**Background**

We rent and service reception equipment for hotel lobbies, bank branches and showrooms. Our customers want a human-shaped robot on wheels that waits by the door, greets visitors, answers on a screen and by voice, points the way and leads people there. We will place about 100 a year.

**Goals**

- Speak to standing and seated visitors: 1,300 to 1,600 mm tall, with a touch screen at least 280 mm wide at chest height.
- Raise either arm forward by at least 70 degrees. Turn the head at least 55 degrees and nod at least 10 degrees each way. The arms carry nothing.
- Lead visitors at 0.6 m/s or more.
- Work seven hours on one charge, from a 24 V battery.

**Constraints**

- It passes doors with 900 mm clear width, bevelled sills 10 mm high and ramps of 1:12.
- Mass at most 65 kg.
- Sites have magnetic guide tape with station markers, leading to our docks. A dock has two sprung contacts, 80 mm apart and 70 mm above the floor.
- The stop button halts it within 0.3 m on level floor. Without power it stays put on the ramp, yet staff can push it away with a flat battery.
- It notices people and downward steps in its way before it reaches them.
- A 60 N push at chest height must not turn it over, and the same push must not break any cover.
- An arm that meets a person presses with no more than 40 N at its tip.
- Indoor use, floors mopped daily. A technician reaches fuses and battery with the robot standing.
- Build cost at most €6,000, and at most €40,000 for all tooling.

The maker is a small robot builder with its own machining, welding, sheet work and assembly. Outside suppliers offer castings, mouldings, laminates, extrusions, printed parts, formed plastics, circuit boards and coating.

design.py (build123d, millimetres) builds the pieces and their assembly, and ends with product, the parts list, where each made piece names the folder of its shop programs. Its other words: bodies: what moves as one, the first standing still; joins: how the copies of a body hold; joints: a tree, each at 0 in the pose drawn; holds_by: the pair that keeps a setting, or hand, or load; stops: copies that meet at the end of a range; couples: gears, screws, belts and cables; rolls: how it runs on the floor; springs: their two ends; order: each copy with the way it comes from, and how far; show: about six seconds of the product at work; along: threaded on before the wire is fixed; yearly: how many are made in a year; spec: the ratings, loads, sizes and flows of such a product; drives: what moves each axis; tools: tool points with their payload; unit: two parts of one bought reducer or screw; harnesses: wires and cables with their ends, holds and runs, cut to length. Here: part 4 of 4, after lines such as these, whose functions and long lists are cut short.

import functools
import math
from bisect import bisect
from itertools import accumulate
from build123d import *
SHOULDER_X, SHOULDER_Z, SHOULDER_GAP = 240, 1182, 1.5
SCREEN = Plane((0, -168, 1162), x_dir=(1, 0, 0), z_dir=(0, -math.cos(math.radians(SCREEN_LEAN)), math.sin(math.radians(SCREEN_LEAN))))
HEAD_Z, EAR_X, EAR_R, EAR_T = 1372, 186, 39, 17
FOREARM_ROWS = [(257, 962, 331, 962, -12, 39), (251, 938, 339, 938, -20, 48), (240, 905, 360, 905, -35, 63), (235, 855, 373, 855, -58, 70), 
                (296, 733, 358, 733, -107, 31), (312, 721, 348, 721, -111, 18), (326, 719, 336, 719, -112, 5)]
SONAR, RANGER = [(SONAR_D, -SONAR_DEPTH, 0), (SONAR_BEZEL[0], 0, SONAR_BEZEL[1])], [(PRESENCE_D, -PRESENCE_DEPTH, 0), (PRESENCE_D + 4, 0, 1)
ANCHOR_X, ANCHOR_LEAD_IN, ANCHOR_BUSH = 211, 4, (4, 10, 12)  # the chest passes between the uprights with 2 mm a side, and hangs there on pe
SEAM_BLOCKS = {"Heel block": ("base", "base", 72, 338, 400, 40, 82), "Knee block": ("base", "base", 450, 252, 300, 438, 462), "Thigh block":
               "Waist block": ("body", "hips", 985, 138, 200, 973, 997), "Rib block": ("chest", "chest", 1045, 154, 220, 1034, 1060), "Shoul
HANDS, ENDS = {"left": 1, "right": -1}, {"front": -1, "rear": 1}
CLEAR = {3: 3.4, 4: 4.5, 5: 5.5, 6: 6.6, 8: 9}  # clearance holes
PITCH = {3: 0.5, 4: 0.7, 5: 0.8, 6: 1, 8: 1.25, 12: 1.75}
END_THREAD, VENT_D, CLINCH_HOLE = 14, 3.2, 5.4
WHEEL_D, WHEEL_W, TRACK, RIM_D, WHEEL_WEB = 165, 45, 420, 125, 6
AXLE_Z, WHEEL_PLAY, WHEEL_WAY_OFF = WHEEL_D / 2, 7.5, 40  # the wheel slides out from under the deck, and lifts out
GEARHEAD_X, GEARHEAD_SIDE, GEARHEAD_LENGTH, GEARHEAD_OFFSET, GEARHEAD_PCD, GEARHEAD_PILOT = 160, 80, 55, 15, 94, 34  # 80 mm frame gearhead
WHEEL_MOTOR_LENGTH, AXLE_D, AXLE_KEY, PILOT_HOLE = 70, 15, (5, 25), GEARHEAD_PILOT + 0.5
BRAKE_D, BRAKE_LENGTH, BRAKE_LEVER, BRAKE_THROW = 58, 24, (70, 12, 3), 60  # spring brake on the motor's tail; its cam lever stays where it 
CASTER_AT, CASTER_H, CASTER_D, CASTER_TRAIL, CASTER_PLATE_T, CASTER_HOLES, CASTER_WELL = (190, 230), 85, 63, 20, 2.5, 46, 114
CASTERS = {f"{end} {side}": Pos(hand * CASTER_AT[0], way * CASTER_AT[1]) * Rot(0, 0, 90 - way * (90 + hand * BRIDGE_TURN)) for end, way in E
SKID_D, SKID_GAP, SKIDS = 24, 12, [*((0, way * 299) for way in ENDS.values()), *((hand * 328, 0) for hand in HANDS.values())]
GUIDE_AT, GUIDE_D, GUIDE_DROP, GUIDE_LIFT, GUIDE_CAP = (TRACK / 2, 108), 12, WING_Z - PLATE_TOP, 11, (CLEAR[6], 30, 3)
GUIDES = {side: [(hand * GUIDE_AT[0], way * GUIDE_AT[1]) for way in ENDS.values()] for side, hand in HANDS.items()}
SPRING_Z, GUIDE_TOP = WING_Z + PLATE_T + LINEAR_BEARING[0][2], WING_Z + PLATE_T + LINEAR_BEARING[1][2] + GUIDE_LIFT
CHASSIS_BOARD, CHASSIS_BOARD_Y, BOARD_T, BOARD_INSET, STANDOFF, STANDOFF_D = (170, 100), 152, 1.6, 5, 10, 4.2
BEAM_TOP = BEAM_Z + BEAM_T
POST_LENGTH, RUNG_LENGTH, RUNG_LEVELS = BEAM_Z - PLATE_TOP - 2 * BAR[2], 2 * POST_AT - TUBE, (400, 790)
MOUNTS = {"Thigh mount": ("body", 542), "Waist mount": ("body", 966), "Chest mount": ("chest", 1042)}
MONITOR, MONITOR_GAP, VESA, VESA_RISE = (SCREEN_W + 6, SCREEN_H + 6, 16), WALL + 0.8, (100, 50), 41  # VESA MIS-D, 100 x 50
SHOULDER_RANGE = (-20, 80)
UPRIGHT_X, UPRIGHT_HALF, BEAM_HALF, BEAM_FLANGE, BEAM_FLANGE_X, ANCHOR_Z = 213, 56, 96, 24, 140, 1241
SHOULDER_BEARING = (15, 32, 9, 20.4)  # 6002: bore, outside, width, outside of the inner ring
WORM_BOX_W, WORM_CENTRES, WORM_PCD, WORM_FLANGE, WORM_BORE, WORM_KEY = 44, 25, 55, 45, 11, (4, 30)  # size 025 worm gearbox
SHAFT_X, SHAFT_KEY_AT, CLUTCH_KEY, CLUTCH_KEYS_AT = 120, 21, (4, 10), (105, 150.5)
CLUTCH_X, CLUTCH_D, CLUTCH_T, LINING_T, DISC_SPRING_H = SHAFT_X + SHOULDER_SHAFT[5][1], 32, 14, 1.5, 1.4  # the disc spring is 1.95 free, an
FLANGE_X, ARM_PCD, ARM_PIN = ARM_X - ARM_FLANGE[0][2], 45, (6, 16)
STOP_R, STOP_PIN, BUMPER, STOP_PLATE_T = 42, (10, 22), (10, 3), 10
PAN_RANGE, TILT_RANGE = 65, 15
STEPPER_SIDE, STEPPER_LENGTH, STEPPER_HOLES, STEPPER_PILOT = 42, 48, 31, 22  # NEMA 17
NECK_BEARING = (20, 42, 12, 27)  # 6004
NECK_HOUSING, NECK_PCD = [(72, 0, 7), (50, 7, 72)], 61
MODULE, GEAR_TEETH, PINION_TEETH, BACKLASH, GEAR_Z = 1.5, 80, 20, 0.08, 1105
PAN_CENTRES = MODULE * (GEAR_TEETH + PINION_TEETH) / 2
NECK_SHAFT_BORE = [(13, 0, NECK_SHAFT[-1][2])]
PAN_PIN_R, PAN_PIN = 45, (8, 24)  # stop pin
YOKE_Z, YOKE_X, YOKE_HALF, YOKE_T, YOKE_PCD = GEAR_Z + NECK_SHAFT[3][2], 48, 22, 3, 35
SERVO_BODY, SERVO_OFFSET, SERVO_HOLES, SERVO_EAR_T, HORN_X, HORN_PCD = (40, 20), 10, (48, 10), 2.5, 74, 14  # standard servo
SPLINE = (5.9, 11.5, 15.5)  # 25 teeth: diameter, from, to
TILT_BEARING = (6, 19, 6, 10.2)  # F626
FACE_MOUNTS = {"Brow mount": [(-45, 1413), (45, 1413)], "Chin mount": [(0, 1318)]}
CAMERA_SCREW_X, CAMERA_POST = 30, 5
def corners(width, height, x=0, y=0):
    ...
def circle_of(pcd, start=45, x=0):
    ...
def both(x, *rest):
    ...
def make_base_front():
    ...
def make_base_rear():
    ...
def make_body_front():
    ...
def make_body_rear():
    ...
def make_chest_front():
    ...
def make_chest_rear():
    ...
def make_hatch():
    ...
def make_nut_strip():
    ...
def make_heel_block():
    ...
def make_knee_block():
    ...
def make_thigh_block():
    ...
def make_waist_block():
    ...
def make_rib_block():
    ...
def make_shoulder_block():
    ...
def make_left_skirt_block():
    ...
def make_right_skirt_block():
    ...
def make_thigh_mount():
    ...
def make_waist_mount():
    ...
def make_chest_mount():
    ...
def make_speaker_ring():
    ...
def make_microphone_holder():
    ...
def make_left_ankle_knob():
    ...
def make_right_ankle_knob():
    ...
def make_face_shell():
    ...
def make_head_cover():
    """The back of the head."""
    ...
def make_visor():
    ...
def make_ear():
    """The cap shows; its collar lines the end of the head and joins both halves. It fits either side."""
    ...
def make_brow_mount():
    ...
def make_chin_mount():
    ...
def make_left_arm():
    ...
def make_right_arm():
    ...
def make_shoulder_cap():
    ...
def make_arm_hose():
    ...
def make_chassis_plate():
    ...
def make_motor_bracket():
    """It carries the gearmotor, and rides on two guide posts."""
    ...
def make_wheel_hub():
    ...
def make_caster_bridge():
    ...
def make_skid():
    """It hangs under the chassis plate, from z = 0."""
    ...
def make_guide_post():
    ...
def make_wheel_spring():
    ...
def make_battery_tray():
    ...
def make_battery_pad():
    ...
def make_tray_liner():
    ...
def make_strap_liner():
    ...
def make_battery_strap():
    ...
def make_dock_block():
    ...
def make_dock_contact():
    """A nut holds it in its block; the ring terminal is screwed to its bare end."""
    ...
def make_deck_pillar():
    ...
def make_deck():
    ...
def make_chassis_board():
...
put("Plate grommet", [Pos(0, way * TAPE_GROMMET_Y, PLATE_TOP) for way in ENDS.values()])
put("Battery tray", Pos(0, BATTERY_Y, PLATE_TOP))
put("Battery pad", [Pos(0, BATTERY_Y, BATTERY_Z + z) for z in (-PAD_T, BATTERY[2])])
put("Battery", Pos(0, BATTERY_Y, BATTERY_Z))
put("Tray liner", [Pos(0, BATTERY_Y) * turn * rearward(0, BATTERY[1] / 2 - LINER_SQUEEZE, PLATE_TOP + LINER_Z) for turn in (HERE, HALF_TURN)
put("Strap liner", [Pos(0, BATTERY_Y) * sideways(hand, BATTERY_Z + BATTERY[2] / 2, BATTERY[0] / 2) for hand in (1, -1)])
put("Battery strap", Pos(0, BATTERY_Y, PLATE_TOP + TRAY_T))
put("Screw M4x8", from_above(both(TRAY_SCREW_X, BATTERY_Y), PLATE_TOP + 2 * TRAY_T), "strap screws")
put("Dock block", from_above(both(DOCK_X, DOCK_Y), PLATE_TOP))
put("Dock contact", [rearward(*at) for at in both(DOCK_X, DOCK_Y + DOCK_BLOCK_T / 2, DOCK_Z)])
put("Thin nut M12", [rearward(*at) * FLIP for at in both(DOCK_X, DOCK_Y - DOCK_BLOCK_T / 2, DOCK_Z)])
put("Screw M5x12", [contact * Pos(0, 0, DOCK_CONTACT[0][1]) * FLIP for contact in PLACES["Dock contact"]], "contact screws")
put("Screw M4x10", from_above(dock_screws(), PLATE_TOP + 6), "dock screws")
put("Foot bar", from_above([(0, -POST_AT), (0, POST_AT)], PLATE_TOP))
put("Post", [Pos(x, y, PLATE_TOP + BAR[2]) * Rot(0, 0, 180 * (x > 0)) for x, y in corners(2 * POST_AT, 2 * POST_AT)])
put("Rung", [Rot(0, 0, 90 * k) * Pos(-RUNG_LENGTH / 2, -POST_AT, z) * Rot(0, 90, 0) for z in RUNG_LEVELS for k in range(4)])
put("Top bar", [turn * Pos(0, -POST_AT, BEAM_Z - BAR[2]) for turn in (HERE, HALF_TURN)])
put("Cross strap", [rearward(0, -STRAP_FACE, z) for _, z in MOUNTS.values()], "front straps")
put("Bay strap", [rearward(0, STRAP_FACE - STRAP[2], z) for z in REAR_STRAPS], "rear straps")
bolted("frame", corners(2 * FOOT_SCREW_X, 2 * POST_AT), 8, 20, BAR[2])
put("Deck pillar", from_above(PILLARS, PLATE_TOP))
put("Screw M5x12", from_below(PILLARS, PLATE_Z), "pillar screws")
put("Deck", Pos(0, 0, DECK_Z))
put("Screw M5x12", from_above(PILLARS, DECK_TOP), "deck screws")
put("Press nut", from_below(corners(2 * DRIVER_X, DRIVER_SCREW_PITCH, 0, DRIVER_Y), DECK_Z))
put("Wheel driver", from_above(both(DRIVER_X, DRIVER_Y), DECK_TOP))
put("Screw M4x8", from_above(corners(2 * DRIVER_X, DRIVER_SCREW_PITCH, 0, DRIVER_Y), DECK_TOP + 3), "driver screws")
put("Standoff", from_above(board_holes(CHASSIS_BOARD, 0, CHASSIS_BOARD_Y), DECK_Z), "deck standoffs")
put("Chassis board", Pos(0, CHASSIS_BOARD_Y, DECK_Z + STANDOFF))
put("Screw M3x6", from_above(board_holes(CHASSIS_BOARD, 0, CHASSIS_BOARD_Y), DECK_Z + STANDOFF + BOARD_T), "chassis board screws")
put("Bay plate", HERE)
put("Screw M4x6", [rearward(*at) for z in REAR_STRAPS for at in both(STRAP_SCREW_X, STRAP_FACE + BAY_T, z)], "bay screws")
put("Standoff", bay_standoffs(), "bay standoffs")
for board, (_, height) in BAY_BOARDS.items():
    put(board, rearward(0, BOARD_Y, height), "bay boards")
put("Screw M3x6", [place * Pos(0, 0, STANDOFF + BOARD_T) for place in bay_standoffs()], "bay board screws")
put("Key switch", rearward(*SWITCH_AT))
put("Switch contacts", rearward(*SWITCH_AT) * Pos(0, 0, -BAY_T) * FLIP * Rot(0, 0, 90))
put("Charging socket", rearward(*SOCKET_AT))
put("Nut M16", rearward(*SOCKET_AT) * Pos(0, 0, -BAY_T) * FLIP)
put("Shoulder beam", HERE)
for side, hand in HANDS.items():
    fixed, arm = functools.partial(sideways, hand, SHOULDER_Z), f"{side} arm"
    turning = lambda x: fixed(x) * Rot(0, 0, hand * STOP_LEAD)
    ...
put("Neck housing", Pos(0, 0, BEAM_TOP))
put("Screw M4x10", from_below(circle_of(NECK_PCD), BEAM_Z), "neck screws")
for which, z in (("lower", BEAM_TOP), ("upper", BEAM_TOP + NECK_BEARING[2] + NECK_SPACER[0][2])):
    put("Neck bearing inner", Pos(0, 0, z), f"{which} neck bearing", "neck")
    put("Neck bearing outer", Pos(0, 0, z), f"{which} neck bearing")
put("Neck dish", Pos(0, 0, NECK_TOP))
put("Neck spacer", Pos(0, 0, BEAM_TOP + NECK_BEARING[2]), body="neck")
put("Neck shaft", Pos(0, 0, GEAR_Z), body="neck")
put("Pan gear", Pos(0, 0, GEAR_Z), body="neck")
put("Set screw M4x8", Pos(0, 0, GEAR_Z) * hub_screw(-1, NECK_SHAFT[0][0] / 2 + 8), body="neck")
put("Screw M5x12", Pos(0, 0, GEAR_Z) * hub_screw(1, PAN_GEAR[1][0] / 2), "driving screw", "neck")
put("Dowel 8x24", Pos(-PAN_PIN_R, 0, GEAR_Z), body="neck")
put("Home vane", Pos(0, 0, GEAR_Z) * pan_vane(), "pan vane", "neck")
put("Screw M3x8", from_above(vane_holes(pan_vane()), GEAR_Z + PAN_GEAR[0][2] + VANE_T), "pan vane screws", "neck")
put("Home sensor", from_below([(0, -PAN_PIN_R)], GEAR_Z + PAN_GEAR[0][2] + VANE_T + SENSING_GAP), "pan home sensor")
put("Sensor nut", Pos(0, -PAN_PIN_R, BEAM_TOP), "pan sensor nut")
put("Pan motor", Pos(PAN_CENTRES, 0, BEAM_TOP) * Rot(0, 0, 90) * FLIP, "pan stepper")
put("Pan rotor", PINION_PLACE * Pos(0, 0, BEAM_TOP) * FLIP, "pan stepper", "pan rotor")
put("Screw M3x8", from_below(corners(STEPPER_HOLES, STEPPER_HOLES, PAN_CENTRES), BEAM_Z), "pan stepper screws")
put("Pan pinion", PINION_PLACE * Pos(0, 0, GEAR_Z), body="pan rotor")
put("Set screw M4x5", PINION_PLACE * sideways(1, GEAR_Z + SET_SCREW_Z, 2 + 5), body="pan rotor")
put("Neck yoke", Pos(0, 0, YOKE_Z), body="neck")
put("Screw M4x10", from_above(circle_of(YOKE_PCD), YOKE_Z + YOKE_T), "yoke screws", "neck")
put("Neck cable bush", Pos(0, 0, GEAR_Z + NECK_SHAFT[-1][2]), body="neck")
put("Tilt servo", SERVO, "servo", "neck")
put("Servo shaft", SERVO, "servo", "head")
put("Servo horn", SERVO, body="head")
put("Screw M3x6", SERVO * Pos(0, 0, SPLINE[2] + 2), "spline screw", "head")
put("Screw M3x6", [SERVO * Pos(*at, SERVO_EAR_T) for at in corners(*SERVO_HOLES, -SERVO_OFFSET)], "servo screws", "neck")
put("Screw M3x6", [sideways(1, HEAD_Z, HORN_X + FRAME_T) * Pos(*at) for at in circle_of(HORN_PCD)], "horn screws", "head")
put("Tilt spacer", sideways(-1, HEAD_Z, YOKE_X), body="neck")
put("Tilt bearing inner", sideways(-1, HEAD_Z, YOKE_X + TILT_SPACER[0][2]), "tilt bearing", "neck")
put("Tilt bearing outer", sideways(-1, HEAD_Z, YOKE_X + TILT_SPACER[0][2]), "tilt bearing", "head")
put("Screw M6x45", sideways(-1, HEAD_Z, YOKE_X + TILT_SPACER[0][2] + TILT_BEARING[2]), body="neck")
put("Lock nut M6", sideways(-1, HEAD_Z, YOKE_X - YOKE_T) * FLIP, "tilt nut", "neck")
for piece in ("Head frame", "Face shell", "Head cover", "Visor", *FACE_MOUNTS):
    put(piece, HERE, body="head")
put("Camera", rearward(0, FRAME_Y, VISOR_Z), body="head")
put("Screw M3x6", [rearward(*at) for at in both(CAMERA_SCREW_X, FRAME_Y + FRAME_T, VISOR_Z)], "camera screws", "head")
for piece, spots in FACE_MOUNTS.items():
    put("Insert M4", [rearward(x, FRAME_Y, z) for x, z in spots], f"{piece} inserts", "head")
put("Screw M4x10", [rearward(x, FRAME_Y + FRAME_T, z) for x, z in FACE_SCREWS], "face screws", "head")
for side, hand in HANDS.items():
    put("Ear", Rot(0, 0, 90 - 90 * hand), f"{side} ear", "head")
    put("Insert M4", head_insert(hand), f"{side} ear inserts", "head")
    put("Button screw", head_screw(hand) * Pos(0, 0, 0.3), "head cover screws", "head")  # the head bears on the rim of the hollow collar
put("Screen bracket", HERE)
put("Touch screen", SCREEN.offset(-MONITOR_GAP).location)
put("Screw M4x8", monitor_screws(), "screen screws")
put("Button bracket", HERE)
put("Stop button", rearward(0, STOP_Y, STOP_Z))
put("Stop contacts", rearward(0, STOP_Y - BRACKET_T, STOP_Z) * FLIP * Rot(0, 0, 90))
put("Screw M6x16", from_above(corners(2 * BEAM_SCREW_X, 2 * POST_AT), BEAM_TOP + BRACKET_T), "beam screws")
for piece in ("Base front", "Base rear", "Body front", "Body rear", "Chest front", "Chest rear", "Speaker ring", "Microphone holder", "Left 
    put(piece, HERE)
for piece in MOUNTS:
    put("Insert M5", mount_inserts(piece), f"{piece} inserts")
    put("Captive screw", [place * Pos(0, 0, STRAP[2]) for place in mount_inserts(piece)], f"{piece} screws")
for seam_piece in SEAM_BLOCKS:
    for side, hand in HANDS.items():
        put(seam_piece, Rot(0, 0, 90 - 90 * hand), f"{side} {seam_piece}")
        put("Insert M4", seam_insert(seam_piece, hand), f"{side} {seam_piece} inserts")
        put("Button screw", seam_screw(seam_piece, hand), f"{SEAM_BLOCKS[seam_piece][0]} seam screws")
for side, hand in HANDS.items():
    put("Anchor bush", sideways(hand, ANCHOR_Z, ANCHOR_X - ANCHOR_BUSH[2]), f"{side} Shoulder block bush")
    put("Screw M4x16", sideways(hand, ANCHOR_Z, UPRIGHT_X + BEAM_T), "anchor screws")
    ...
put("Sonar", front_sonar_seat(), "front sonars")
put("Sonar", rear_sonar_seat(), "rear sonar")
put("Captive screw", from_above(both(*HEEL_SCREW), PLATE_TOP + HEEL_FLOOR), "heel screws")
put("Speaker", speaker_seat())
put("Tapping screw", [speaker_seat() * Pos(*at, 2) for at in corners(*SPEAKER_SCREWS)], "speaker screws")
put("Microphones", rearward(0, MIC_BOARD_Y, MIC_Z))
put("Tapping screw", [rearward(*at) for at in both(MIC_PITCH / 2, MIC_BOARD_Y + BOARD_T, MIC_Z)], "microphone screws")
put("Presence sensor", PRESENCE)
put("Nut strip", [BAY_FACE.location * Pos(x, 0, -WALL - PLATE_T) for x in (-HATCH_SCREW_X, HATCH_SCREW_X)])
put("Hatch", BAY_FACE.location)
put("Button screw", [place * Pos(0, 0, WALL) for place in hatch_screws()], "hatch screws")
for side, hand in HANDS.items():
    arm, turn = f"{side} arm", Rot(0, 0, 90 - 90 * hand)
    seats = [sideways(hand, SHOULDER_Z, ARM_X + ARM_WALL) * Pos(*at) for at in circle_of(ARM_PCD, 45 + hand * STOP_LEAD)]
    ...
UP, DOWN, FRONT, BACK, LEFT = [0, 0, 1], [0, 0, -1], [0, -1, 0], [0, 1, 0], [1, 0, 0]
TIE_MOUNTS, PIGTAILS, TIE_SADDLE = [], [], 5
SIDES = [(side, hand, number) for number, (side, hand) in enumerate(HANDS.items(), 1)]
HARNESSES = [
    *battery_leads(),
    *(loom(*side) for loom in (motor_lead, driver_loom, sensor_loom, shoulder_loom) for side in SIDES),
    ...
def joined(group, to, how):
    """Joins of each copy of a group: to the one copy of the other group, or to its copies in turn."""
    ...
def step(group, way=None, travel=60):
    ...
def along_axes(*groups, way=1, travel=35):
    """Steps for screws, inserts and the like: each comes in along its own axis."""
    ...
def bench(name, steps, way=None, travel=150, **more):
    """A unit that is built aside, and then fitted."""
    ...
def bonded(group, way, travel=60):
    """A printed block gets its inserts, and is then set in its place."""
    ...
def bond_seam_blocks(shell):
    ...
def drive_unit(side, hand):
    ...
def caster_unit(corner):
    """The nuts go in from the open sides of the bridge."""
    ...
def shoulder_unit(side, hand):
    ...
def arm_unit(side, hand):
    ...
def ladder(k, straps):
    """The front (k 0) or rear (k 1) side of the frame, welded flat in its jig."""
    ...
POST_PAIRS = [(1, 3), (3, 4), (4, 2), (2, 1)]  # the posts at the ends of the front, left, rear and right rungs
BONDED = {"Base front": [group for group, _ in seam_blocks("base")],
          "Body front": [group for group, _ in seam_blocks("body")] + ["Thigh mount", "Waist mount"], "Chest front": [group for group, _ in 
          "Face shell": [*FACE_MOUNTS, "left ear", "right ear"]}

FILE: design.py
JOINS = [
    # MIG fillet welds
    *([f"Rung-{k + 1}", f"Post-{post}", "weld"] for k in range(4 * len(RUNG_LEVELS)) for post in POST_PAIRS[k % 4]),
    *joined("Post", "Foot bar", "weld"), *joined("Post", "Top bar", "weld"),
    *([strap, f"Post-{post}", "weld"] for straps, k in (("front straps", 0), ("rear straps", 2)) for strap in names(straps) for post in POST_PAIRS[k]),
    *(join for shell, groups in BONDED.items() for group in groups for join in joined(group, shell, "glue") + joined(f"{group} inserts", group, "press")),
    *(join for group in ("front skirt blocks", "Speaker ring", "Left ankle knob", "Right ankle knob") for join in joined(group, "Base front", "glue")), *joined("rear skirt blocks", "Base rear", "glue"),
    *joined("Microphone holder", "Body front", "glue"), *joined("Nut strip", "Body rear", "glue"), *joined("Visor", "Face shell", "glue"),
    *(join for side in HANDS for join in joined(f"{side} hose", f"{side} arm", "glue") + joined(f"{side} cap insert", f"{side} arm", "press")),
    *(join for k in range(1, len(SKIDS) + 1) for join in joined(f"skid {k} inserts", f"skid {k}", "press")),
    # silicone, which is cut to change the part
    *([name, f"{side.title()} ankle knob-1", "glue"] for side, _, k in SIDES for name in (f"Corner sonar-{k}", f"Step sensor-{2 * k - 1}")),
    ["Sonar-1", "Speaker ring-1", "glue"], *joined("rear sonar", "Base rear", "glue"), *joined("rear step sensors", "Base rear", "glue"),
    *(join for side in HANDS for join in joined(f"{side} Shoulder block bush", f"{side} Shoulder block", "glue")),
    *joined("Presence sensor", "Chest front", "glue"), *joined("Neck dish", "Neck housing", "glue"),
    *([names(f"{side} hub screw")[0], f"Gearhead shaft-{k}", "glue"] for k, side in enumerate(HANDS, 1)),
    # self-adhesive backs
    *joined("Battery pad", "Battery", "glue"), *joined("Tray liner", "Battery tray", "glue"), *joined("Strap liner", "Battery", "glue"),
    *(join for side in HANDS for join in joined(f"{side} bumpers", f"{side} stop plate", "glue")),
    *(join for holder in TIE_MOUNTS for join in joined(f"{holder} tie mounts", holder, "glue")),
    *joined("Press nut", "Deck", "press"), *joined("deck standoffs", "Deck", "press"), *joined("bay standoffs", "Bay plate", "press"),
    *([f"Shoulder bearing inner-{k + 1}", f"Shoulder shaft-{k // 2 + 1}", "press"] for k in range(4)),
    *([name, f"Arm flange-{k}", "press"] for k, side in enumerate(HANDS, 1) for name in names(f"{side} stop pin", f"{side} arm pin", f"{side} bushes")),
    *([f"Neck bearing inner-{k}", "Neck shaft-1", "press"] for k in (1, 2)),
    *joined("Dowel 8x24", "Pan gear", "press"), *joined("Neck cable bush", "Neck shaft", "press"), ["Tilt bearing outer-1", "Head frame-1", "press"],
    ["Neck bearing outer-2", "Neck housing-1", "press"],
    ["Servo horn-1", "Servo shaft-1", "press"],
]

ORDER = [
    # chassis
    step("Chassis plate"), step("Guide post", UP), *along_axes("guide screws"), *drive_unit("left", 1), *drive_unit("right", -1),
    *(one for corner in CASTERS for one in caster_unit(corner)), *along_axes("bridge screws", "bridge nuts", "Chassis plate tie mounts", "rear left bridge tie mounts", "rear right bridge tie mounts"),
    *(one for k in range(1, len(SKIDS) + 1) for one in bonded(f"skid {k}", DOWN, 10)), *along_axes("skid screws"),
    *(one for k in (1, 2) for one in bench(f"dock contact {k}", [step(f"Dock block-{k}"), step(f"Dock contact-{k}", BACK), step(f"Thin nut M12-{k}", FRONT), step(names("contact screws")[k - 1], FRONT)], UP)),
    *along_axes("dock screws"), step("Tape sensor", DOWN, 20), *along_axes("tape sensor screws", "Drop sensor", "Nut M18", "Plate grommet", travel=25),
    step("Battery tray", UP), step("Tray liner", UP), step("Battery pad-1", UP), step("Battery", UP), step("Battery pad-2", UP), *along_axes("Strap liner", travel=10),
    step("Battery strap", UP, 140), *along_axes("strap screws"),
    # frame, deck and control bay
    *bench("frame", [*ladder(0, "front straps"), {"put": [f"Rung-{k}" for k in (2, 4, 6, 8)], "from": BACK, "travel": 30}, *bench("rear ladder", ladder(1, "rear straps"), BACK)], UP),
    *along_axes("frame screws", travel=200), *along_axes("frame nuts"), step("Deck pillar", UP), *along_axes("pillar screws"),
    *bench("deck", [step("Deck"), *along_axes("Press nut", "deck standoffs", "Deck tie mounts", "Wheel driver", "driver screws", "Chassis board", "chassis board screws")], path=[[0, 0, 20], [0, 350, 0]]),
    *along_axes("deck screws"),
    *bench("control bay", [step("Bay plate"), *along_axes("Bay plate tie mounts", "bay standoffs", "bay boards", "bay board screws", "Key switch", "Charging socket"), *along_axes("Switch contacts", "Nut M16", travel=20)], BACK),
    *along_axes("bay screws"),
    # shoulders and neck
    *bench("shoulder beam", [
        step("Shoulder beam"), *shoulder_unit("left", 1), *shoulder_unit("right", -1),
        *bench("neck", [step("Neck housing"), step("upper neck bearing", DOWN, 80), step("Neck spacer", DOWN, 70), step("lower neck bearing", DOWN), step("Neck shaft", UP, 110)], UP),
        *along_axes("neck screws"), step("pan stepper", UP), *along_axes("pan stepper screws"), step("Pan pinion", DOWN), *along_axes("Set screw M4x5", travel=12),
        step("pan home sensor", UP, 20), step("pan sensor nut", UP, 40),
        *bench("pan gear", [step("Pan gear"), *along_axes("Dowel 8x24", "pan vane", "pan vane screws")], DOWN), *along_axes("driving screw", "Set screw M4x8"), step("Shoulder beam tie mounts", UP, 130)], UP),
    *bench("screen", [step("Touch screen"), step("Screen bracket", -SCREEN.z_dir), *along_axes("screen screws", travel=15)], UP, 40),
    *bench("stop button", [step("Button bracket"), *along_axes("Stop button", "Stop contacts")], UP, 40), *along_axes("beam screws"),
    # head
    step("Neck dish", UP, 120), *bench("yoke", [step("Neck yoke"), step("servo", (1, 0, 0)), *along_axes("servo screws", "Servo horn", "spline screw")], UP), *along_axes("yoke screws", "Neck cable bush", travel=20),
    *bench("head frame", [step("Head frame"), step("tilt bearing", (-1, 0, 0)), step("Camera", FRONT), *along_axes("camera screws")], FRONT),
    step("Tilt spacer", BACK), *along_axes("Screw M6x45", travel=50), *along_axes("tilt nut", "horn screws", travel=40),
    *bench("face", [step("Face shell"), step("Visor", BACK, 130), *(one for group in BONDED["Face shell"] for one in bonded(group, BACK, 130))],
           path=[[0, -42, 0], [0, -140, 30]]), *along_axes("face screws", travel=20),
    # front shells
    *bench("body front", [step("Body front"), *bonded("Thigh mount", BACK), *bonded("Waist mount", BACK), *bond_seam_blocks("body"), step("Microphone holder", BACK),
                          *along_axes("Microphones", "microphone screws")], FRONT, 300),
    *along_axes("Thigh mount screws", "Waist mount screws"),
    *bench("base front", [step("Base front"), step("front skirt blocks", BACK), *bond_seam_blocks("base"), step("Speaker ring", BACK),
                          *along_axes("Speaker", "speaker screws"), step("Left ankle knob", (1, 0, 0)), step("Right ankle knob", (-1, 0, 0)), *along_axes("front sonars", "front step sensors")], FRONT, 450),
    *along_axes("heel screws"),
    *bench("chest front", [step("Chest front"), *bonded("Chest mount", BACK), *bond_seam_blocks("chest"), *along_axes("Presence sensor")], FRONT, 300),
    *along_axes("Chest mount screws", "anchor screws"),
    # the looms that reach the front shells are laid here; then the rear shells and the arms
    {**step("Head cover"), "path": [[0, 42, 0], [0, 100, 22]]}, *along_axes("head cover screws"),
    *bench("body rear", [step("Body rear"), step("Nut strip", FRONT)], BACK, 250), *along_axes("body seam screws"),
    *bench("base rear", [step("Base rear"), step("rear skirt blocks", FRONT), *along_axes("rear sonar", "rear step sensors")], BACK, 450), *along_axes("base seam screws", travel=25),
    step("Chest rear", BACK, 250), *along_axes("chest seam screws", travel=15), step("Hatch", BACK), *along_axes("hatch screws"),
    *arm_unit("left", 1), *arm_unit("right", -1),
]


# ---------------------------------------------------------------- the list of pieces
def made(material, finish, *pieces):
    return {piece: {"folder": piece.lower().replace(" ", "_"), "material": material, "finish": finish} for piece in pieces}


def unit(name, material, finish, grams, threads=(), **more):
    return {"bought": name, "material": material, "finish": finish, "grams": grams, **({"threads": list(threads)} if threads else {}), **more}


def thread(d, z0, z1, at=(0, 0), male=False, pitch=None):
    return {"male": male, "d": d, "pitch": pitch or PITCH[d], "from": [*at, z0], "to": [*at, z1]}


CAP_SCREWS = [(3, 8), (4, 6), (4, 8), (4, 10), (4, 16), (5, 12), (5, 25), (5, 55), (6, 12), (6, 16), (6, 45), (8, 20)]
WHITE, STEEL, ALUMINIUM = "white paint", "mild steel S235", "aluminium 6061-T6"
GEARMOTOR = "brushless motor 24 V 60 W 3000 rpm with Hall sensors and spur gearbox 36:1, 80 mm frame, and spring brake 0.1 N m with hand release"
WORM_DRIVE = "NEMA 17 stepper motor 1.5 A 0.5 N m with worm gearbox 40:1, size 025"
PAN_STEPPER, TILT_SERVO = "NEMA 17 stepper motor 1.2 A 0.4 N m", "standard metal-geared bus servo 6.5 V 2.5 N m, which reports its angle and load"
CASTER, WHEEL, FLANGED = "plate swivel castor 63 mm, ball raced, polyurethane tread, 50 kg", "drive wheel 165 x 45, rubber on aluminium", "flanged ball bearing F626-2RS"
PIECES = {
    **made("ABS", WHITE, "Base front", "Base rear", "Body front", "Body rear", "Chest front", "Chest rear", "Hatch", "Face shell", "Head cover"),
    **made("PA6", WHITE, "Left arm", "Right arm"),
    **made("PA12", WHITE, "Ear", "Shoulder cap", "Left ankle knob", "Right ankle knob", "Neck dish"),
    **made("PA12", "light grey plastic", *SEAM_BLOCKS, *MOUNTS, *FACE_MOUNTS, "Left skirt block", "Right skirt block", "Speaker ring", "Microphone holder", "Dock block"),
    **made("PA12", "black plastic", "Skid"), **made("acrylic", "#0b0b10 plastic", "Visor"), **made("foam", "black rubber", "Battery pad", "Tray liner", "Strap liner"),
    **made(STEEL, "dark grey paint", "Chassis plate", "Post", "Rung", "Foot bar", "Top bar", "Cross strap", "Bay strap"),
    **made(STEEL, "zinc steel", "Motor bracket", "Caster bridge", "Battery tray", "Battery strap", "Shoulder beam", "Screen bracket", "Button bracket", "Neck yoke",
           "Nut strip", "Clutch plate", "Home vane"),
    **made("aluminium 5052-H32", "aluminium", "Deck", "Bay plate", "Head frame", "Stop plate"),
    **made(ALUMINIUM, "aluminium", "Wheel hub", "Deck pillar", "Shoulder housing", "Arm flange", "Neck housing", "Neck shaft", "Neck spacer", "Tilt spacer", "Pan gear"),
    **made("hardened shaft steel", "steel", "Guide post"), **made("alloy steel 42CrMo4", "steel", "Shoulder shaft"),  # the shaft's bar comes hardened and tempered
    **made("brass C360", "brass", "Pan pinion"), **made("brass C360", "nickel", "Dock contact"), **made("spring steel", "steel", "Wheel spring"),
    **made("FR4", "green plastic", "Chassis board", "Body board"),
    **{f"Screw M{d}x{length}": {"bought": f"ISO4762 M{d}x{length}"} for d, length in CAP_SCREWS},
    **{piece: {"bought": size} for piece, size in {
        "Screw M3x6": "ISO7045 M3x6", "Button screw": "ISO7380 M4x10", "Tapping screw": "TAPPING 3.5x9.5", "Set screw M4x5": "ISO4026 M4x5", "Set screw M4x8": "ISO4026 M4x8",
        "Lock nut M6": "ISO7040 M6", "Lock nut M8": "ISO7040 M8", "Lock nut M12": "ISO7040 M12", "Sensor nut": "ISO4035 M8x1", "Thin nut M12": "ISO4035 M12", "Bumper": "FOOT 10x3",
        "Insert M3": "INSERT M3x4", "Insert M4": "INSERT M4x8", "Insert M5": "INSERT M5x10", "Press nut": "CLINCH M4", "Standoff": "STANDOFF M3x10",
        "Dowel 10x22": "ISO2338 10x22", "Dowel 8x24": "ISO2338 8x24", "Dowel 6x16": "ISO2338 6x16", "Shoulder bearing inner": "BEARING 6002", "Shoulder bearing outer": "BEARING 6002",
        "Neck bearing inner": "BEARING 6004", "Neck bearing outer": "BEARING 6004"}.items()},
    "Tilt bearing inner": unit(FLANGED, "steel", "steel", 2), "Tilt bearing outer": unit(FLANGED, "steel", "steel", 7),
    "End washer": unit("DIN 440 washer 6.6 x 22 x 2", "steel", "zinc steel", 5), "Key 5x25": unit("DIN 6885 key 5 x 5 x 25", "steel", "steel", 5),
    "Key 4x30": unit("DIN 6885 key 4 x 4 x 30", "steel", "steel", 4), "Disc spring": unit("DIN 2093 disc spring 28 x 12.2 x 1", "spring steel", "blackened steel", 4),
    "Key 4x10": unit("DIN 6885 key 4 x 4 x 10", "steel", "steel", 1), "Flange bush": unit("ISO 2795 sintered bronze bush 12 x 16 x 12", "sintered bronze", "bronze", 7),
    "Captive screw": unit("ISO 10644 socket cap screw M5 x 12 with captive washer", "steel", "zinc steel", 4, [thread(5, 0, -11, male=True)]),
    "Linear bearing": unit("flanged linear ball bushing LMF12LUU", "steel", "steel", 110), "Spring cap": unit("large washer 6.6 x 30 x 3", "steel", "zinc steel", 16),
    "Anchor bush": unit("rubber bush 4 x 10 x 12", "rubber", "black rubber", 1),
    "Clutch lining": unit("friction washer 32 x 12.2 x 1.5", "phenolic laminate", "#6b4a2b plastic", 2),
    "Gearhead": unit(GEARMOTOR, "aluminium", "aluminium", 800, [thread(6, 0, -15, at) for at in circle_of(GEARHEAD_PCD, x=GEARHEAD_OFFSET)]),
    "Gearhead shaft": unit(GEARMOTOR, "steel", "steel", 210, [thread(6, 45, 31)]), "Wheel motor": unit(GEARMOTOR, "aluminium", "black paint", 900), "Wheel rotor": unit(GEARMOTOR, "steel", "steel", 420),
    "Wheel brake": unit(GEARMOTOR, "steel", "zinc steel", 290), "Brake lever": unit(GEARMOTOR, "steel", "red paint", 28),
    "Wheel rim": unit(WHEEL, "aluminium", "aluminium", 310), "Tyre": unit(WHEEL, "rubber", "black rubber", 460),
    "Caster plate": unit(CASTER, "steel", "zinc steel", 130), "Caster fork": unit(CASTER, "steel", "zinc steel", 120), "Caster wheel": unit(CASTER, "TPU", "dark grey plastic", 90),
    "Worm box": unit(WORM_DRIVE, "aluminium", "aluminium", 520), "Worm wheel": unit(WORM_DRIVE, "bronze", "bronze", 140),
    "Shoulder motor": unit(WORM_DRIVE, "steel", "black paint", 280), "Worm": unit(WORM_DRIVE, "steel", "steel", 130),
    "Pan motor": unit(PAN_STEPPER, "steel", "black paint", 270, [thread(3, 0, -6, at) for at in corners(STEPPER_HOLES, STEPPER_HOLES)]), "Pan rotor": unit(PAN_STEPPER, "steel", "steel", 90),
    "Tilt servo": unit(TILT_SERVO, "PA6", "black plastic", 58), "Servo shaft": unit(TILT_SERVO, "steel", "steel", 5, [thread(3, SPLINE[2], SPLINE[2] - 6)]),
    "Servo horn": unit("servo saver horn, 25 teeth, giving way at 0.6 N m", "aluminium", "aluminium", 11, [thread(3, HORN_X - YOKE_X, HORN_X - YOKE_X - 5, at) for at in circle_of(HORN_PCD)]),
    "Home sensor": unit("inductive proximity switch M8, flush, 2 mm, 10 to 30 V, NPN", "stainless steel 304", "steel", 15, [thread(8, 0, -30, male=True, pitch=1)]),
    "Battery": unit("lithium-polymer battery 24 V 20 Ah, whose protection circuit reads its thermistor and switches charge and discharge", "PVC", "#1f5fbf plastic", 3900),
    "Wheel driver": unit("brushless motor driver 24 V 8 A", "aluminium", "black paint", 170),
    "Host": unit("Android host board, quad core, 2 GB, wireless, 12 V 6 W", "FR4", "#14502a plastic", 150), "Amplifier": unit("class D amplifier module 12 V 10 W", "FR4", "#1d3f8f plastic", 25),
    "Touch screen": unit("open-frame capacitive touch display 13 inch wide, 12 V 7 W", "glass", "#0a1020 plastic", 800, [thread(4, -MONITOR[2], 7 - MONITOR[2], at) for at in corners(*VESA, 0, VESA_RISE)]),
    "Speaker": unit("oval loudspeaker 5 x 7 inch, 8 ohm 10 W", "steel", "black paint", 520), "Microphones": unit("USB array of three microphones, 5 V", "FR4", "black plastic", 8),
    "Camera": unit("binocular USB camera 2 MP with microphone, 5 V", "FR4", "black plastic", 30, [thread(3, 0, -CAMERA_POST, at) for at in both(CAMERA_SCREW_X, 0)]),
    "Sonar": unit("ultrasonic range sensor 18 mm, 5 V, 0.03 to 1.5 m, 60 degree beam", "ABS", "dark grey plastic", 12),
    "Corner sonar": unit("ultrasonic range sensor 18 mm, white, 5 V, 0.03 to 1.5 m, 60 degree beam", "ABS", "white plastic", 12),
    "Step sensor": unit("infrared time-of-flight floor sensor 8 mm, 5 V, 1 m, 4 degree beam", "ABS", "light grey plastic", 2),
    "Presence sensor": unit("infrared time-of-flight range sensor 8 mm, 5 V, 2 m", "ABS", "dark grey plastic", 2),
    "Tape sensor": unit("magnetic tape guide sensor 24 V, with 5 V outputs for track and station markers", "aluminium", "black paint", 110),
    "Drop sensor": unit("infrared drop sensor M18, 5 V", "ABS", "#e0a020 plastic", 25, [thread(18, 0, -14, male=True, pitch=1)]),
    "Nut M18": unit("sensor nut M18 x 1", "PA6", "black plastic", 2, [thread(18, 0, 4, pitch=1)]),
    "Stop button": unit("latching emergency stop button 22 mm", "PA6", "red plastic", 35, [thread(22, 0, -15, male=True, pitch=1.5)]),
    "Stop contacts": unit("contact block NC 24 V 6 A with ring nut", "PA6", "black plastic", 20, [thread(22, 0, 13, pitch=1.5)]),
    "Key switch": unit("key switch head 22 mm, three positions", "zinc", "chrome", 50, [thread(22, 0, -14, male=True, pitch=1.5)]),
    "Switch contacts": unit("contact block, changeover with centre off, 24 V 16 A, with ring nut", "PA6", "black plastic", 20, [thread(22, 0, 13, pitch=1.5)]),
    "Charging socket": unit("GX16 socket, 3 pins, 7 A", "zinc", "chrome", 12, [thread(16, 0, -12, male=True, pitch=1)]),
    "Nut M16": unit("socket nut M16 x 1", "brass", "chrome", 3, [thread(16, 0, 3, pitch=1)]),
    "Plate grommet": unit("rubber grommet 22 x 4", "rubber", "black rubber", 3),
    "Neck cable bush": unit("split rubber cable bush 13 mm", "rubber", "black rubber", 2),
    "Arm hose": unit("flexible conduit 15 mm, 270 long", "PA6", "black plastic", 18, flexible=True),
    "Tie mount": unit("self-adhesive cable tie mount 19 x 19", "PA6", "white plastic", 1),
}


def hinge(name, on, at, axis, limits=None, moves=None):
    return {"name": name, "type": "hinge", "on": on, "moves": moves or name, "at": list(at), "axis": list(axis), **({"range": list(limits)} if limits else {})}


if __name__ == "__main__":
    assembly = Compound(children=[
        *copies("Base front", make_base_front()),  # Base front
        *copies("Base rear", make_base_rear()),  # Base rear
        *copies("Body front", make_body_front()),  # Body front
        *copies("Body rear", make_body_rear()),  # Body rear
        *copies("Chest front", make_chest_front()),  # Chest front
        *copies("Chest rear", make_chest_rear()),  # Chest rear
        *copies("Hatch", make_hatch()),  # Hatch
        *copies("Face shell", make_face_shell()),  # Face shell
        *copies("Head cover", make_head_cover()),  # Head cover
        *copies("Left arm", make_left_arm()),  # Left arm
        *copies("Right arm", make_right_arm()),  # Right arm
        *copies("Ear", make_ear()),  # Ear
        *copies("Shoulder cap", make_shoulder_cap()),  # Shoulder cap
        *copies("Left ankle knob", make_left_ankle_knob()),  # Left ankle knob
        *copies("Right ankle knob", make_right_ankle_knob()),  # Right ankle knob
        *copies("Neck dish", make_neck_dish()),  # Neck dish
        *copies("Heel block", make_heel_block()),  # Heel block
        *copies("Knee block", make_knee_block()),  # Knee block
        *copies("Thigh block", make_thigh_block()),  # Thigh block
        *copies("Waist block", make_waist_block()),  # Waist block
        *copies("Rib block", make_rib_block()),  # Rib block
        *copies("Shoulder block", make_shoulder_block()),  # Shoulder block
        *copies("Thigh mount", make_thigh_mount()),  # Thigh mount
        *copies("Waist mount", make_waist_mount()),  # Waist mount
        *copies("Chest mount", make_chest_mount()),  # Chest mount
        *copies("Brow mount", make_brow_mount()),  # Brow mount
        *copies("Chin mount", make_chin_mount()),  # Chin mount
        *copies("Left skirt block", make_left_skirt_block()),  # Left skirt block
        *copies("Right skirt block", make_right_skirt_block()),  # Right skirt block
        *copies("Speaker ring", make_speaker_ring()),  # Speaker ring
        *copies("Microphone holder", make_microphone_holder()),  # Microphone holder
        *copies("Dock block", make_dock_block()),  # Dock block
        *copies("Skid", make_skid()),  # Skid
        *copies("Visor", make_visor()),  # Visor
        *copies("Battery pad", make_battery_pad()),  # Battery pad
        *copies("Tray liner", make_tray_liner()),  # Tray liner
        *copies("Strap liner", make_strap_liner()),  # Strap liner
        *copies("Chassis plate", make_chassis_plate()),  # Chassis plate
        *copies("Post", make_post()),  # Post
        *copies("Rung", make_rung()),  # Rung
        *copies("Foot bar", make_foot_bar()),  # Foot bar
        *copies("Top bar", make_top_bar()),  # Top bar
        *copies("Cross strap", make_cross_strap()),  # Cross strap
        *copies("Bay strap", make_bay_strap()),  # Bay strap
        *copies("Motor bracket", make_motor_bracket()),  # Motor bracket
        *copies("Caster bridge", make_caster_bridge()),  # Caster bridge
        *copies("Battery tray", make_battery_tray()),  # Battery tray
        *copies("Battery strap", make_battery_strap()),  # Battery strap
        *copies("Shoulder beam", make_shoulder_beam()),  # Shoulder beam
        *copies("Screen bracket", make_screen_bracket()),  # Screen bracket
        *copies("Button bracket", make_button_bracket()),  # Button bracket
        *copies("Neck yoke", make_neck_yoke()),  # Neck yoke
        *copies("Nut strip", make_nut_strip()),  # Nut strip
        *copies("Clutch plate", make_clutch_plate()),  # Clutch plate
        *copies("Home vane", make_home_vane()),  # Home vane
        *copies("Deck", make_deck()),  # Deck
        *copies("Bay plate", make_bay_plate()),  # Bay plate
        *copies("Head frame", make_head_frame()),  # Head frame
        *copies("Stop plate", make_stop_plate()),  # Stop plate
        *copies("Wheel hub", make_wheel_hub()),  # Wheel hub
        *copies("Deck pillar", make_deck_pillar()),  # Deck pillar
        *copies("Shoulder housing", make_shoulder_housing()),  # Shoulder housing

        *copies("Arm flange", make_arm_flange()),  # Arm flange
        *copies("Neck housing", make_neck_housing()),  # Neck housing
        *copies("Neck shaft", make_neck_shaft()),  # Neck shaft
        *copies("Neck spacer", make_neck_spacer()),  # Neck spacer
        *copies("Tilt spacer", make_tilt_spacer()),  # Tilt spacer
        *copies("Pan gear", make_pan_gear()),  # Pan gear
        *copies("Guide post", make_guide_post()),  # Guide post
        *copies("Shoulder shaft", make_shoulder_shaft()),  # Shoulder shaft
        *copies("Pan pinion", make_pan_pinion()),  # Pan pinion
        *copies("Dock contact", make_dock_contact()),  # Dock contact
        *copies("Wheel spring", make_wheel_spring()),  # Wheel spring
        *copies("Chassis board", make_chassis_board()),  # Chassis board
        *copies("Body board", make_body_board()),  # Body board
        *copies("Screw M3x8", make_cap_screw(3, 8)),  # Screw M3x8
        *copies("Screw M4x6", make_cap_screw(4, 6)),  # Screw M4x6
        *copies("Screw M4x8", make_cap_screw(4, 8)),  # Screw M4x8
        *copies("Screw M4x10", make_cap_screw(4, 10)),  # Screw M4x10
        *copies("Screw M4x16", make_cap_screw(4, 16)),  # Screw M4x16
        *copies("Screw M5x12", make_cap_screw(5, 12)),  # Screw M5x12
        *copies("Screw M5x25", make_cap_screw(5, 25)),  # Screw M5x25
        *copies("Screw M5x55", make_cap_screw(5, 55)),  # Screw M5x55
        *copies("Screw M6x12", make_cap_screw(6, 12)),  # Screw M6x12
        *copies("Screw M6x16", make_cap_screw(6, 16)),  # Screw M6x16
        *copies("Screw M6x45", make_cap_screw(6, 45)),  # Screw M6x45
        *copies("Screw M8x20", make_cap_screw(8, 20)),  # Screw M8x20
        *copies("Screw M3x6", make_pan_screw(3, 6, 5.6, 2.4)),  # Screw M3x6
        *copies("Button screw", make_button_screw()),  # Button screw
        *copies("Tapping screw", make_pan_screw(3.5, 9.5, 6.6, 2.9)),  # Tapping screw
        *copies("Set screw M4x5", make_set_screw(5)),  # Set screw M4x5
        *copies("Set screw M4x8", make_set_screw(8)),  # Set screw M4x8
        *copies("Lock nut M6", make_nut(6, 10, 5.2, 1.8)),  # Lock nut M6
        *copies("Lock nut M8", make_nut(8, 13, 6.8, 2.4)),  # Lock nut M8
        *copies("Lock nut M12", make_nut(12, 18, 10.8, 3.6)),  # Lock nut M12
        *copies("Sensor nut", make_nut(8, 13, 4)),  # Sensor nut
        *copies("Thin nut M12", make_nut(12, 18, 6)),  # Thin nut M12
        *copies("Bumper", make_dowel(*BUMPER, -BUMPER[1])),  # Bumper
        *copies("Insert M3", make_ring(3, 4, 4, -4)),  # Insert M3
        *copies("Insert M4", make_ring(4, 5, 8, -8)),  # Insert M4
        *copies("Insert M5", make_ring(5, 6, 10, -10)),  # Insert M5
        *copies("Press nut", make_round([(CLINCH_HOLE, -0.9, 0), (7.9, 0, 2)], 4)),  # Press nut
        *copies("Standoff", make_ring(3, STANDOFF_D, STANDOFF)),  # Standoff
        *copies("Dowel 10x22", make_dowel(*STOP_PIN)),  # Dowel 10x22
        *copies("Dowel 8x24", make_dowel(*PAN_PIN)),  # Dowel 8x24
        *copies("Dowel 6x16", make_dowel(*ARM_PIN)),  # Dowel 6x16
        *copies("Shoulder bearing inner", make_inner_ring(SHOULDER_BEARING)),  # Shoulder bearing inner
        *copies("Shoulder bearing outer", make_outer_ring(SHOULDER_BEARING)),  # Shoulder bearing outer
        *copies("Neck bearing inner", make_inner_ring(NECK_BEARING)),  # Neck bearing inner
        *copies("Neck bearing outer", make_outer_ring(NECK_BEARING)),  # Neck bearing outer
        *copies("Tilt bearing inner", make_inner_ring(TILT_BEARING)),  # Tilt bearing inner
        *copies("Tilt bearing outer", make_outer_ring(TILT_BEARING, 1.5)),  # Tilt bearing outer
        *copies("End washer", make_ring(CLEAR[6], 22, 2)),  # End washer
        *copies("Key 5x25", make_key(*AXLE_KEY)),  # Key 5x25
        *copies("Key 4x30", make_key(*WORM_KEY)),  # Key 4x30
        *copies("Key 4x10", make_key(*CLUTCH_KEY)),  # Key 4x10
        *copies("Flange bush", make_flange_bush()),  # Flange bush
        *copies("Captive screw", make_captive_screw()),  # Captive screw
        *copies("Linear bearing", make_linear_bearing()),  # Linear bearing
        *copies("Spring cap", make_ring(*GUIDE_CAP)),  # Spring cap
        *copies("Anchor bush", make_ring(*ANCHOR_BUSH)),  # Anchor bush
        *copies("Disc spring", make_disc_spring()),  # Disc spring
        *copies("Clutch lining", make_ring(12.2, CLUTCH_D, LINING_T)),  # Clutch lining
        *copies("Gearhead", make_gearhead()),  # Gearhead
        *copies("Gearhead shaft", make_gearhead_shaft()),  # Gearhead shaft
        *copies("Wheel motor", make_wheel_motor()),  # Wheel motor
        *copies("Wheel rotor", make_wheel_rotor()),  # Wheel rotor
        *copies("Wheel brake", make_wheel_brake()),  # Wheel brake
        *copies("Brake lever", make_brake_lever()),  # Brake lever
        *copies("Wheel rim", make_wheel_rim()),  # Wheel rim
        *copies("Tyre", make_tyre()),  # Tyre
        *copies("Caster plate", make_caster_plate()),  # Caster plate
        *copies("Caster fork", make_caster_fork()),  # Caster fork
        *copies("Caster wheel", make_tyre(CASTER_D, 25, 8.1)),  # Caster wheel
        *copies("Worm box", make_worm_box()),  # Worm box
        *copies("Worm wheel", make_worm_wheel()),  # Worm wheel
        *copies("Shoulder motor", make_stepper()),  # Shoulder motor
        *copies("Worm", make_round([(4.98, -44, -38), (22, -38, -8), (4.98, -8, 3), (9, 3, 31), (13.8, 31, 59), (9, 59, 65)])),  # Worm
        *copies("Pan motor", make_stepper()),  # Pan motor
        *copies("Pan rotor", make_pan_rotor()),  # Pan rotor
        *copies("Tilt servo", make_servo()),  # Tilt servo
        *copies("Servo shaft", make_servo_shaft()),  # Servo shaft
        *copies("Servo horn", make_servo_horn()),  # Servo horn
        *copies("Home sensor", make_dowel(8, 30, -30)),  # Home sensor
        *copies("Battery", make_battery()),  # Battery
        *copies("Wheel driver", make_wheel_driver()),  # Wheel driver
        *copies("Host", make_host()),  # Host
        *copies("Amplifier", make_amplifier()),  # Amplifier
        *copies("Touch screen", make_monitor()),  # Touch screen
        *copies("Speaker", make_speaker()),  # Speaker
        *copies("Microphones", make_microphones()),  # Microphones
        *copies("Camera", make_camera()),  # Camera
        *copies("Sonar", make_round(SONAR)),  # Sonar
        *copies("Corner sonar", make_round(SONAR)),  # Corner sonar
        *copies("Step sensor", make_round(RANGER)),  # Step sensor
        *copies("Presence sensor", make_round(RANGER)),  # Presence sensor
        *copies("Tape sensor", make_tape_sensor()),  # Tape sensor
        *copies("Drop sensor", make_round([(18, -14, 0), (24, 0, 4), (18, 4, 32)])),  # Drop sensor
        *copies("Nut M18", make_nut(18, 24, 4)),  # Nut M18
        *copies("Stop button", make_stop_button()),  # Stop button
        *copies("Stop contacts", make_contact_block()),  # Stop contacts
        *copies("Key switch", make_key_switch()),  # Key switch
        *copies("Switch contacts", make_contact_block()),  # Switch contacts
        *copies("Charging socket", make_charging_socket()),  # Charging socket
        *copies("Nut M16", make_nut(16, 19, 3)),  # Nut M16
        *copies("Plate grommet", make_grommet()),  # Plate grommet
        *copies("Neck cable bush", make_round([(NECK_SHAFT_BORE[0][0] + 0.5, -8, 0), (17, 0, 2)], 5.5)),  # Neck cable bush
        *copies("Arm hose", make_arm_hose()),  # Arm hose
        *copies("Tie mount", make_tie_mount()),  # Tie mount
    ])

product = {
    "name": "Humanoid reception robot",
    "yearly": 100,
    "pieces": PIECES,
    "bodies": BODIES,
    "joins": JOINS,
    "joints": [
        *({"name": f"{side} suspension", "type": "slide", "on": "chassis", "moves": f"{side} carrier", "at": [*GUIDES[side][0], SPRING_Z], "axis": UP, "range": [-GUIDE_DROP, GUIDE_LIFT]} for side in HANDS),
        *(hinge(f"{side} wheel", f"{side} carrier", (hand * TRACK / 2, 0, AXLE_Z), (1, 0, 0)) for side, hand in HANDS.items()),
        *(hinge(f"{side} shoulder", "chassis", (hand * UPRIGHT_X, 0, SHOULDER_Z), (-1, 0, 0), SHOULDER_RANGE, f"{side} arm") for side, hand in HANDS.items()),
        hinge("head pan", "chassis", (0, 0, BEAM_TOP + NECK_HOUSING[-1][2] / 2), UP, (-PAN_RANGE, PAN_RANGE), "neck"),
        hinge("head tilt", "neck", (0, 0, HEAD_Z), (1, 0, 0), (-TILT_RANGE, TILT_RANGE), "head"),
        *(hinge(f"{corner} swivel", "chassis", place.position + (0, 0, CASTER_H - 12), UP, moves=f"{corner} fork") for corner, place in CASTERS.items()),
        *(hinge(f"{corner} caster wheel", f"{corner} fork", place.position + (0, CASTER_TRAIL, CASTER_D / 2), (1, 0, 0)) for corner, place in CASTERS.items()),
        *(hinge(f"{side} wheel rotor", f"{side} carrier", PLACES["Wheel rotor"][k].position, (1, 0, 0)) for k, side in enumerate(HANDS)),
        *(hinge(f"{side} brake release", f"{side} carrier", PLACES["Brake lever"][k - 1].position, (hand, 0, 0), (0, BRAKE_THROW)) | {"holds_by": [f"Wheel brake-{k}", f"Brake lever-{k}"]} for side, hand, k in SIDES),
        *(hinge(f"{side} worm", "chassis", PLACES["Worm"][k].position, BACK) for k, side in enumerate(HANDS)),
        hinge("pan rotor", "chassis", (PAN_CENTRES, 0, BEAM_TOP), UP),
    ],
    "couples": [
        *({"follows": f"{side} wheel rotor", "drive": f"{side} wheel", "ratio": 36, "between": [f"Wheel rotor-{k}", f"Gearhead shaft-{k}"], "unit": True} for k, side in enumerate(HANDS, 1)),
        *({"follows": f"{side} worm", "drive": f"{side} shoulder", "ratio": 40, "between": [f"Worm-{k}", f"Worm wheel-{k}"], "unit": True} for k, side in enumerate(HANDS, 1)),
        {"follows": "pan rotor", "drive": "head pan", "ratio": -GEAR_TEETH / PINION_TEETH, "between": ["Pan pinion-1", "Pan gear-1"]},
    ],
    "drives": [
        *({"joint": f"{side} wheel", "by": [f"Wheel motor-{k}", f"Wheel rotor-{k}"], "rated": 5.5, "peak": 8, "speed": 500, "brake": True} for k, side in enumerate(HANDS, 1)),
        # 0.4 N m at 270 rpm x 40 x 0.5; the worm holds the arm without power
        *({"joint": f"{side} shoulder", "by": [f"Shoulder motor-{k}", f"Worm-{k}"], "rated": 8, "peak": 9, "speed": 40} for k, side in enumerate(HANDS, 1)),
        {"joint": "head pan", "by": ["Pan motor-1", "Pan rotor-1"], "rated": 1, "peak": 1.4, "speed": 60},  # 0.4 N m x 4 x 0.9 at the peak
        {"joint": "head tilt", "by": ["Tilt servo-1", "Servo shaft-1"], "rated": 0.6, "peak": 0.6, "speed": 45},  # the servo bears 0.8 N m for long, but its horn passes no more than this
    ],
    "tools": [{"on": f"{side.title()} arm-1", "at": [hand * 331, FOREARM_ROWS[-1][4], FOREARM_ROWS[-1][1]], "payload_kg": 0} for side, hand in HANDS.items()],
    "stops": [
        *({"joint": f"{side} shoulder", "at": at, "between": [names(f"{side} stop pin")[0], bumper]} for side in HANDS for at, bumper in zip(SHOULDER_RANGE, names(f"{side} bumpers"))),
        *({"joint": f"{side} brake release", "at": at, "between": [f"Brake lever-{k}", f"Wheel brake-{k}"]} for side, _, k in SIDES for at in (0, BRAKE_THROW)),
        *({"joint": "head pan", "at": at, "between": ["Dowel 8x24-1", "Shoulder beam-1"]} for at in (-PAN_RANGE, PAN_RANGE)),
        *({"joint": f"{side} suspension", "at": -GUIDE_DROP, "between": names(f"{side} bracket", "Chassis plate")} for side in HANDS),
        *({"joint": f"{side} suspension", "at": GUIDE_LIFT, "between": [names(f"{side} linear bearings")[0], names(f"{side} spring caps")[0]]} for side in HANDS),
    ],
    "springs": [{"copy": spring, "from": [f"{side} carrier", [*at, SPRING_Z]], "to": ["chassis", [*at, GUIDE_TOP]]} for side in HANDS for spring, at in zip(names(f"{side} springs"), GUIDES[side])],
    "rolls": {"along": FRONT, "wheels": [["left wheel", "Tyre-1"], ["right wheel", "Tyre-2"], *([f"{corner} caster wheel", f"Caster wheel-{k}"] for k, corner in enumerate(CASTERS, 1))]},
    "harnesses": HARNESSES,
    "order": ORDER,
    "show": [
        {"move": {"roll": 350}, "seconds": 1.2},
        {"move": {"head tilt": 12, "left shoulder": 30, "right shoulder": 30}, "seconds": 0.8},
        {"move": {"head tilt": -8, "head pan": 45, "left shoulder": 78, "right shoulder": -10}, "seconds": 1.2},
        {"move": {"head tilt": 0, "head pan": -45, "left shoulder": 10, "right shoulder": 60}, "seconds": 1.8},
        {"move": {"roll": 800, "head pan": 0, "left shoulder": 0, "right shoulder": 0}, "seconds": 1.5},
    ],
    "spec": {"size": [791, 689, 1470], "grams": 59000, "volts": 24, "watts": 48, "run_hours": 7},
}
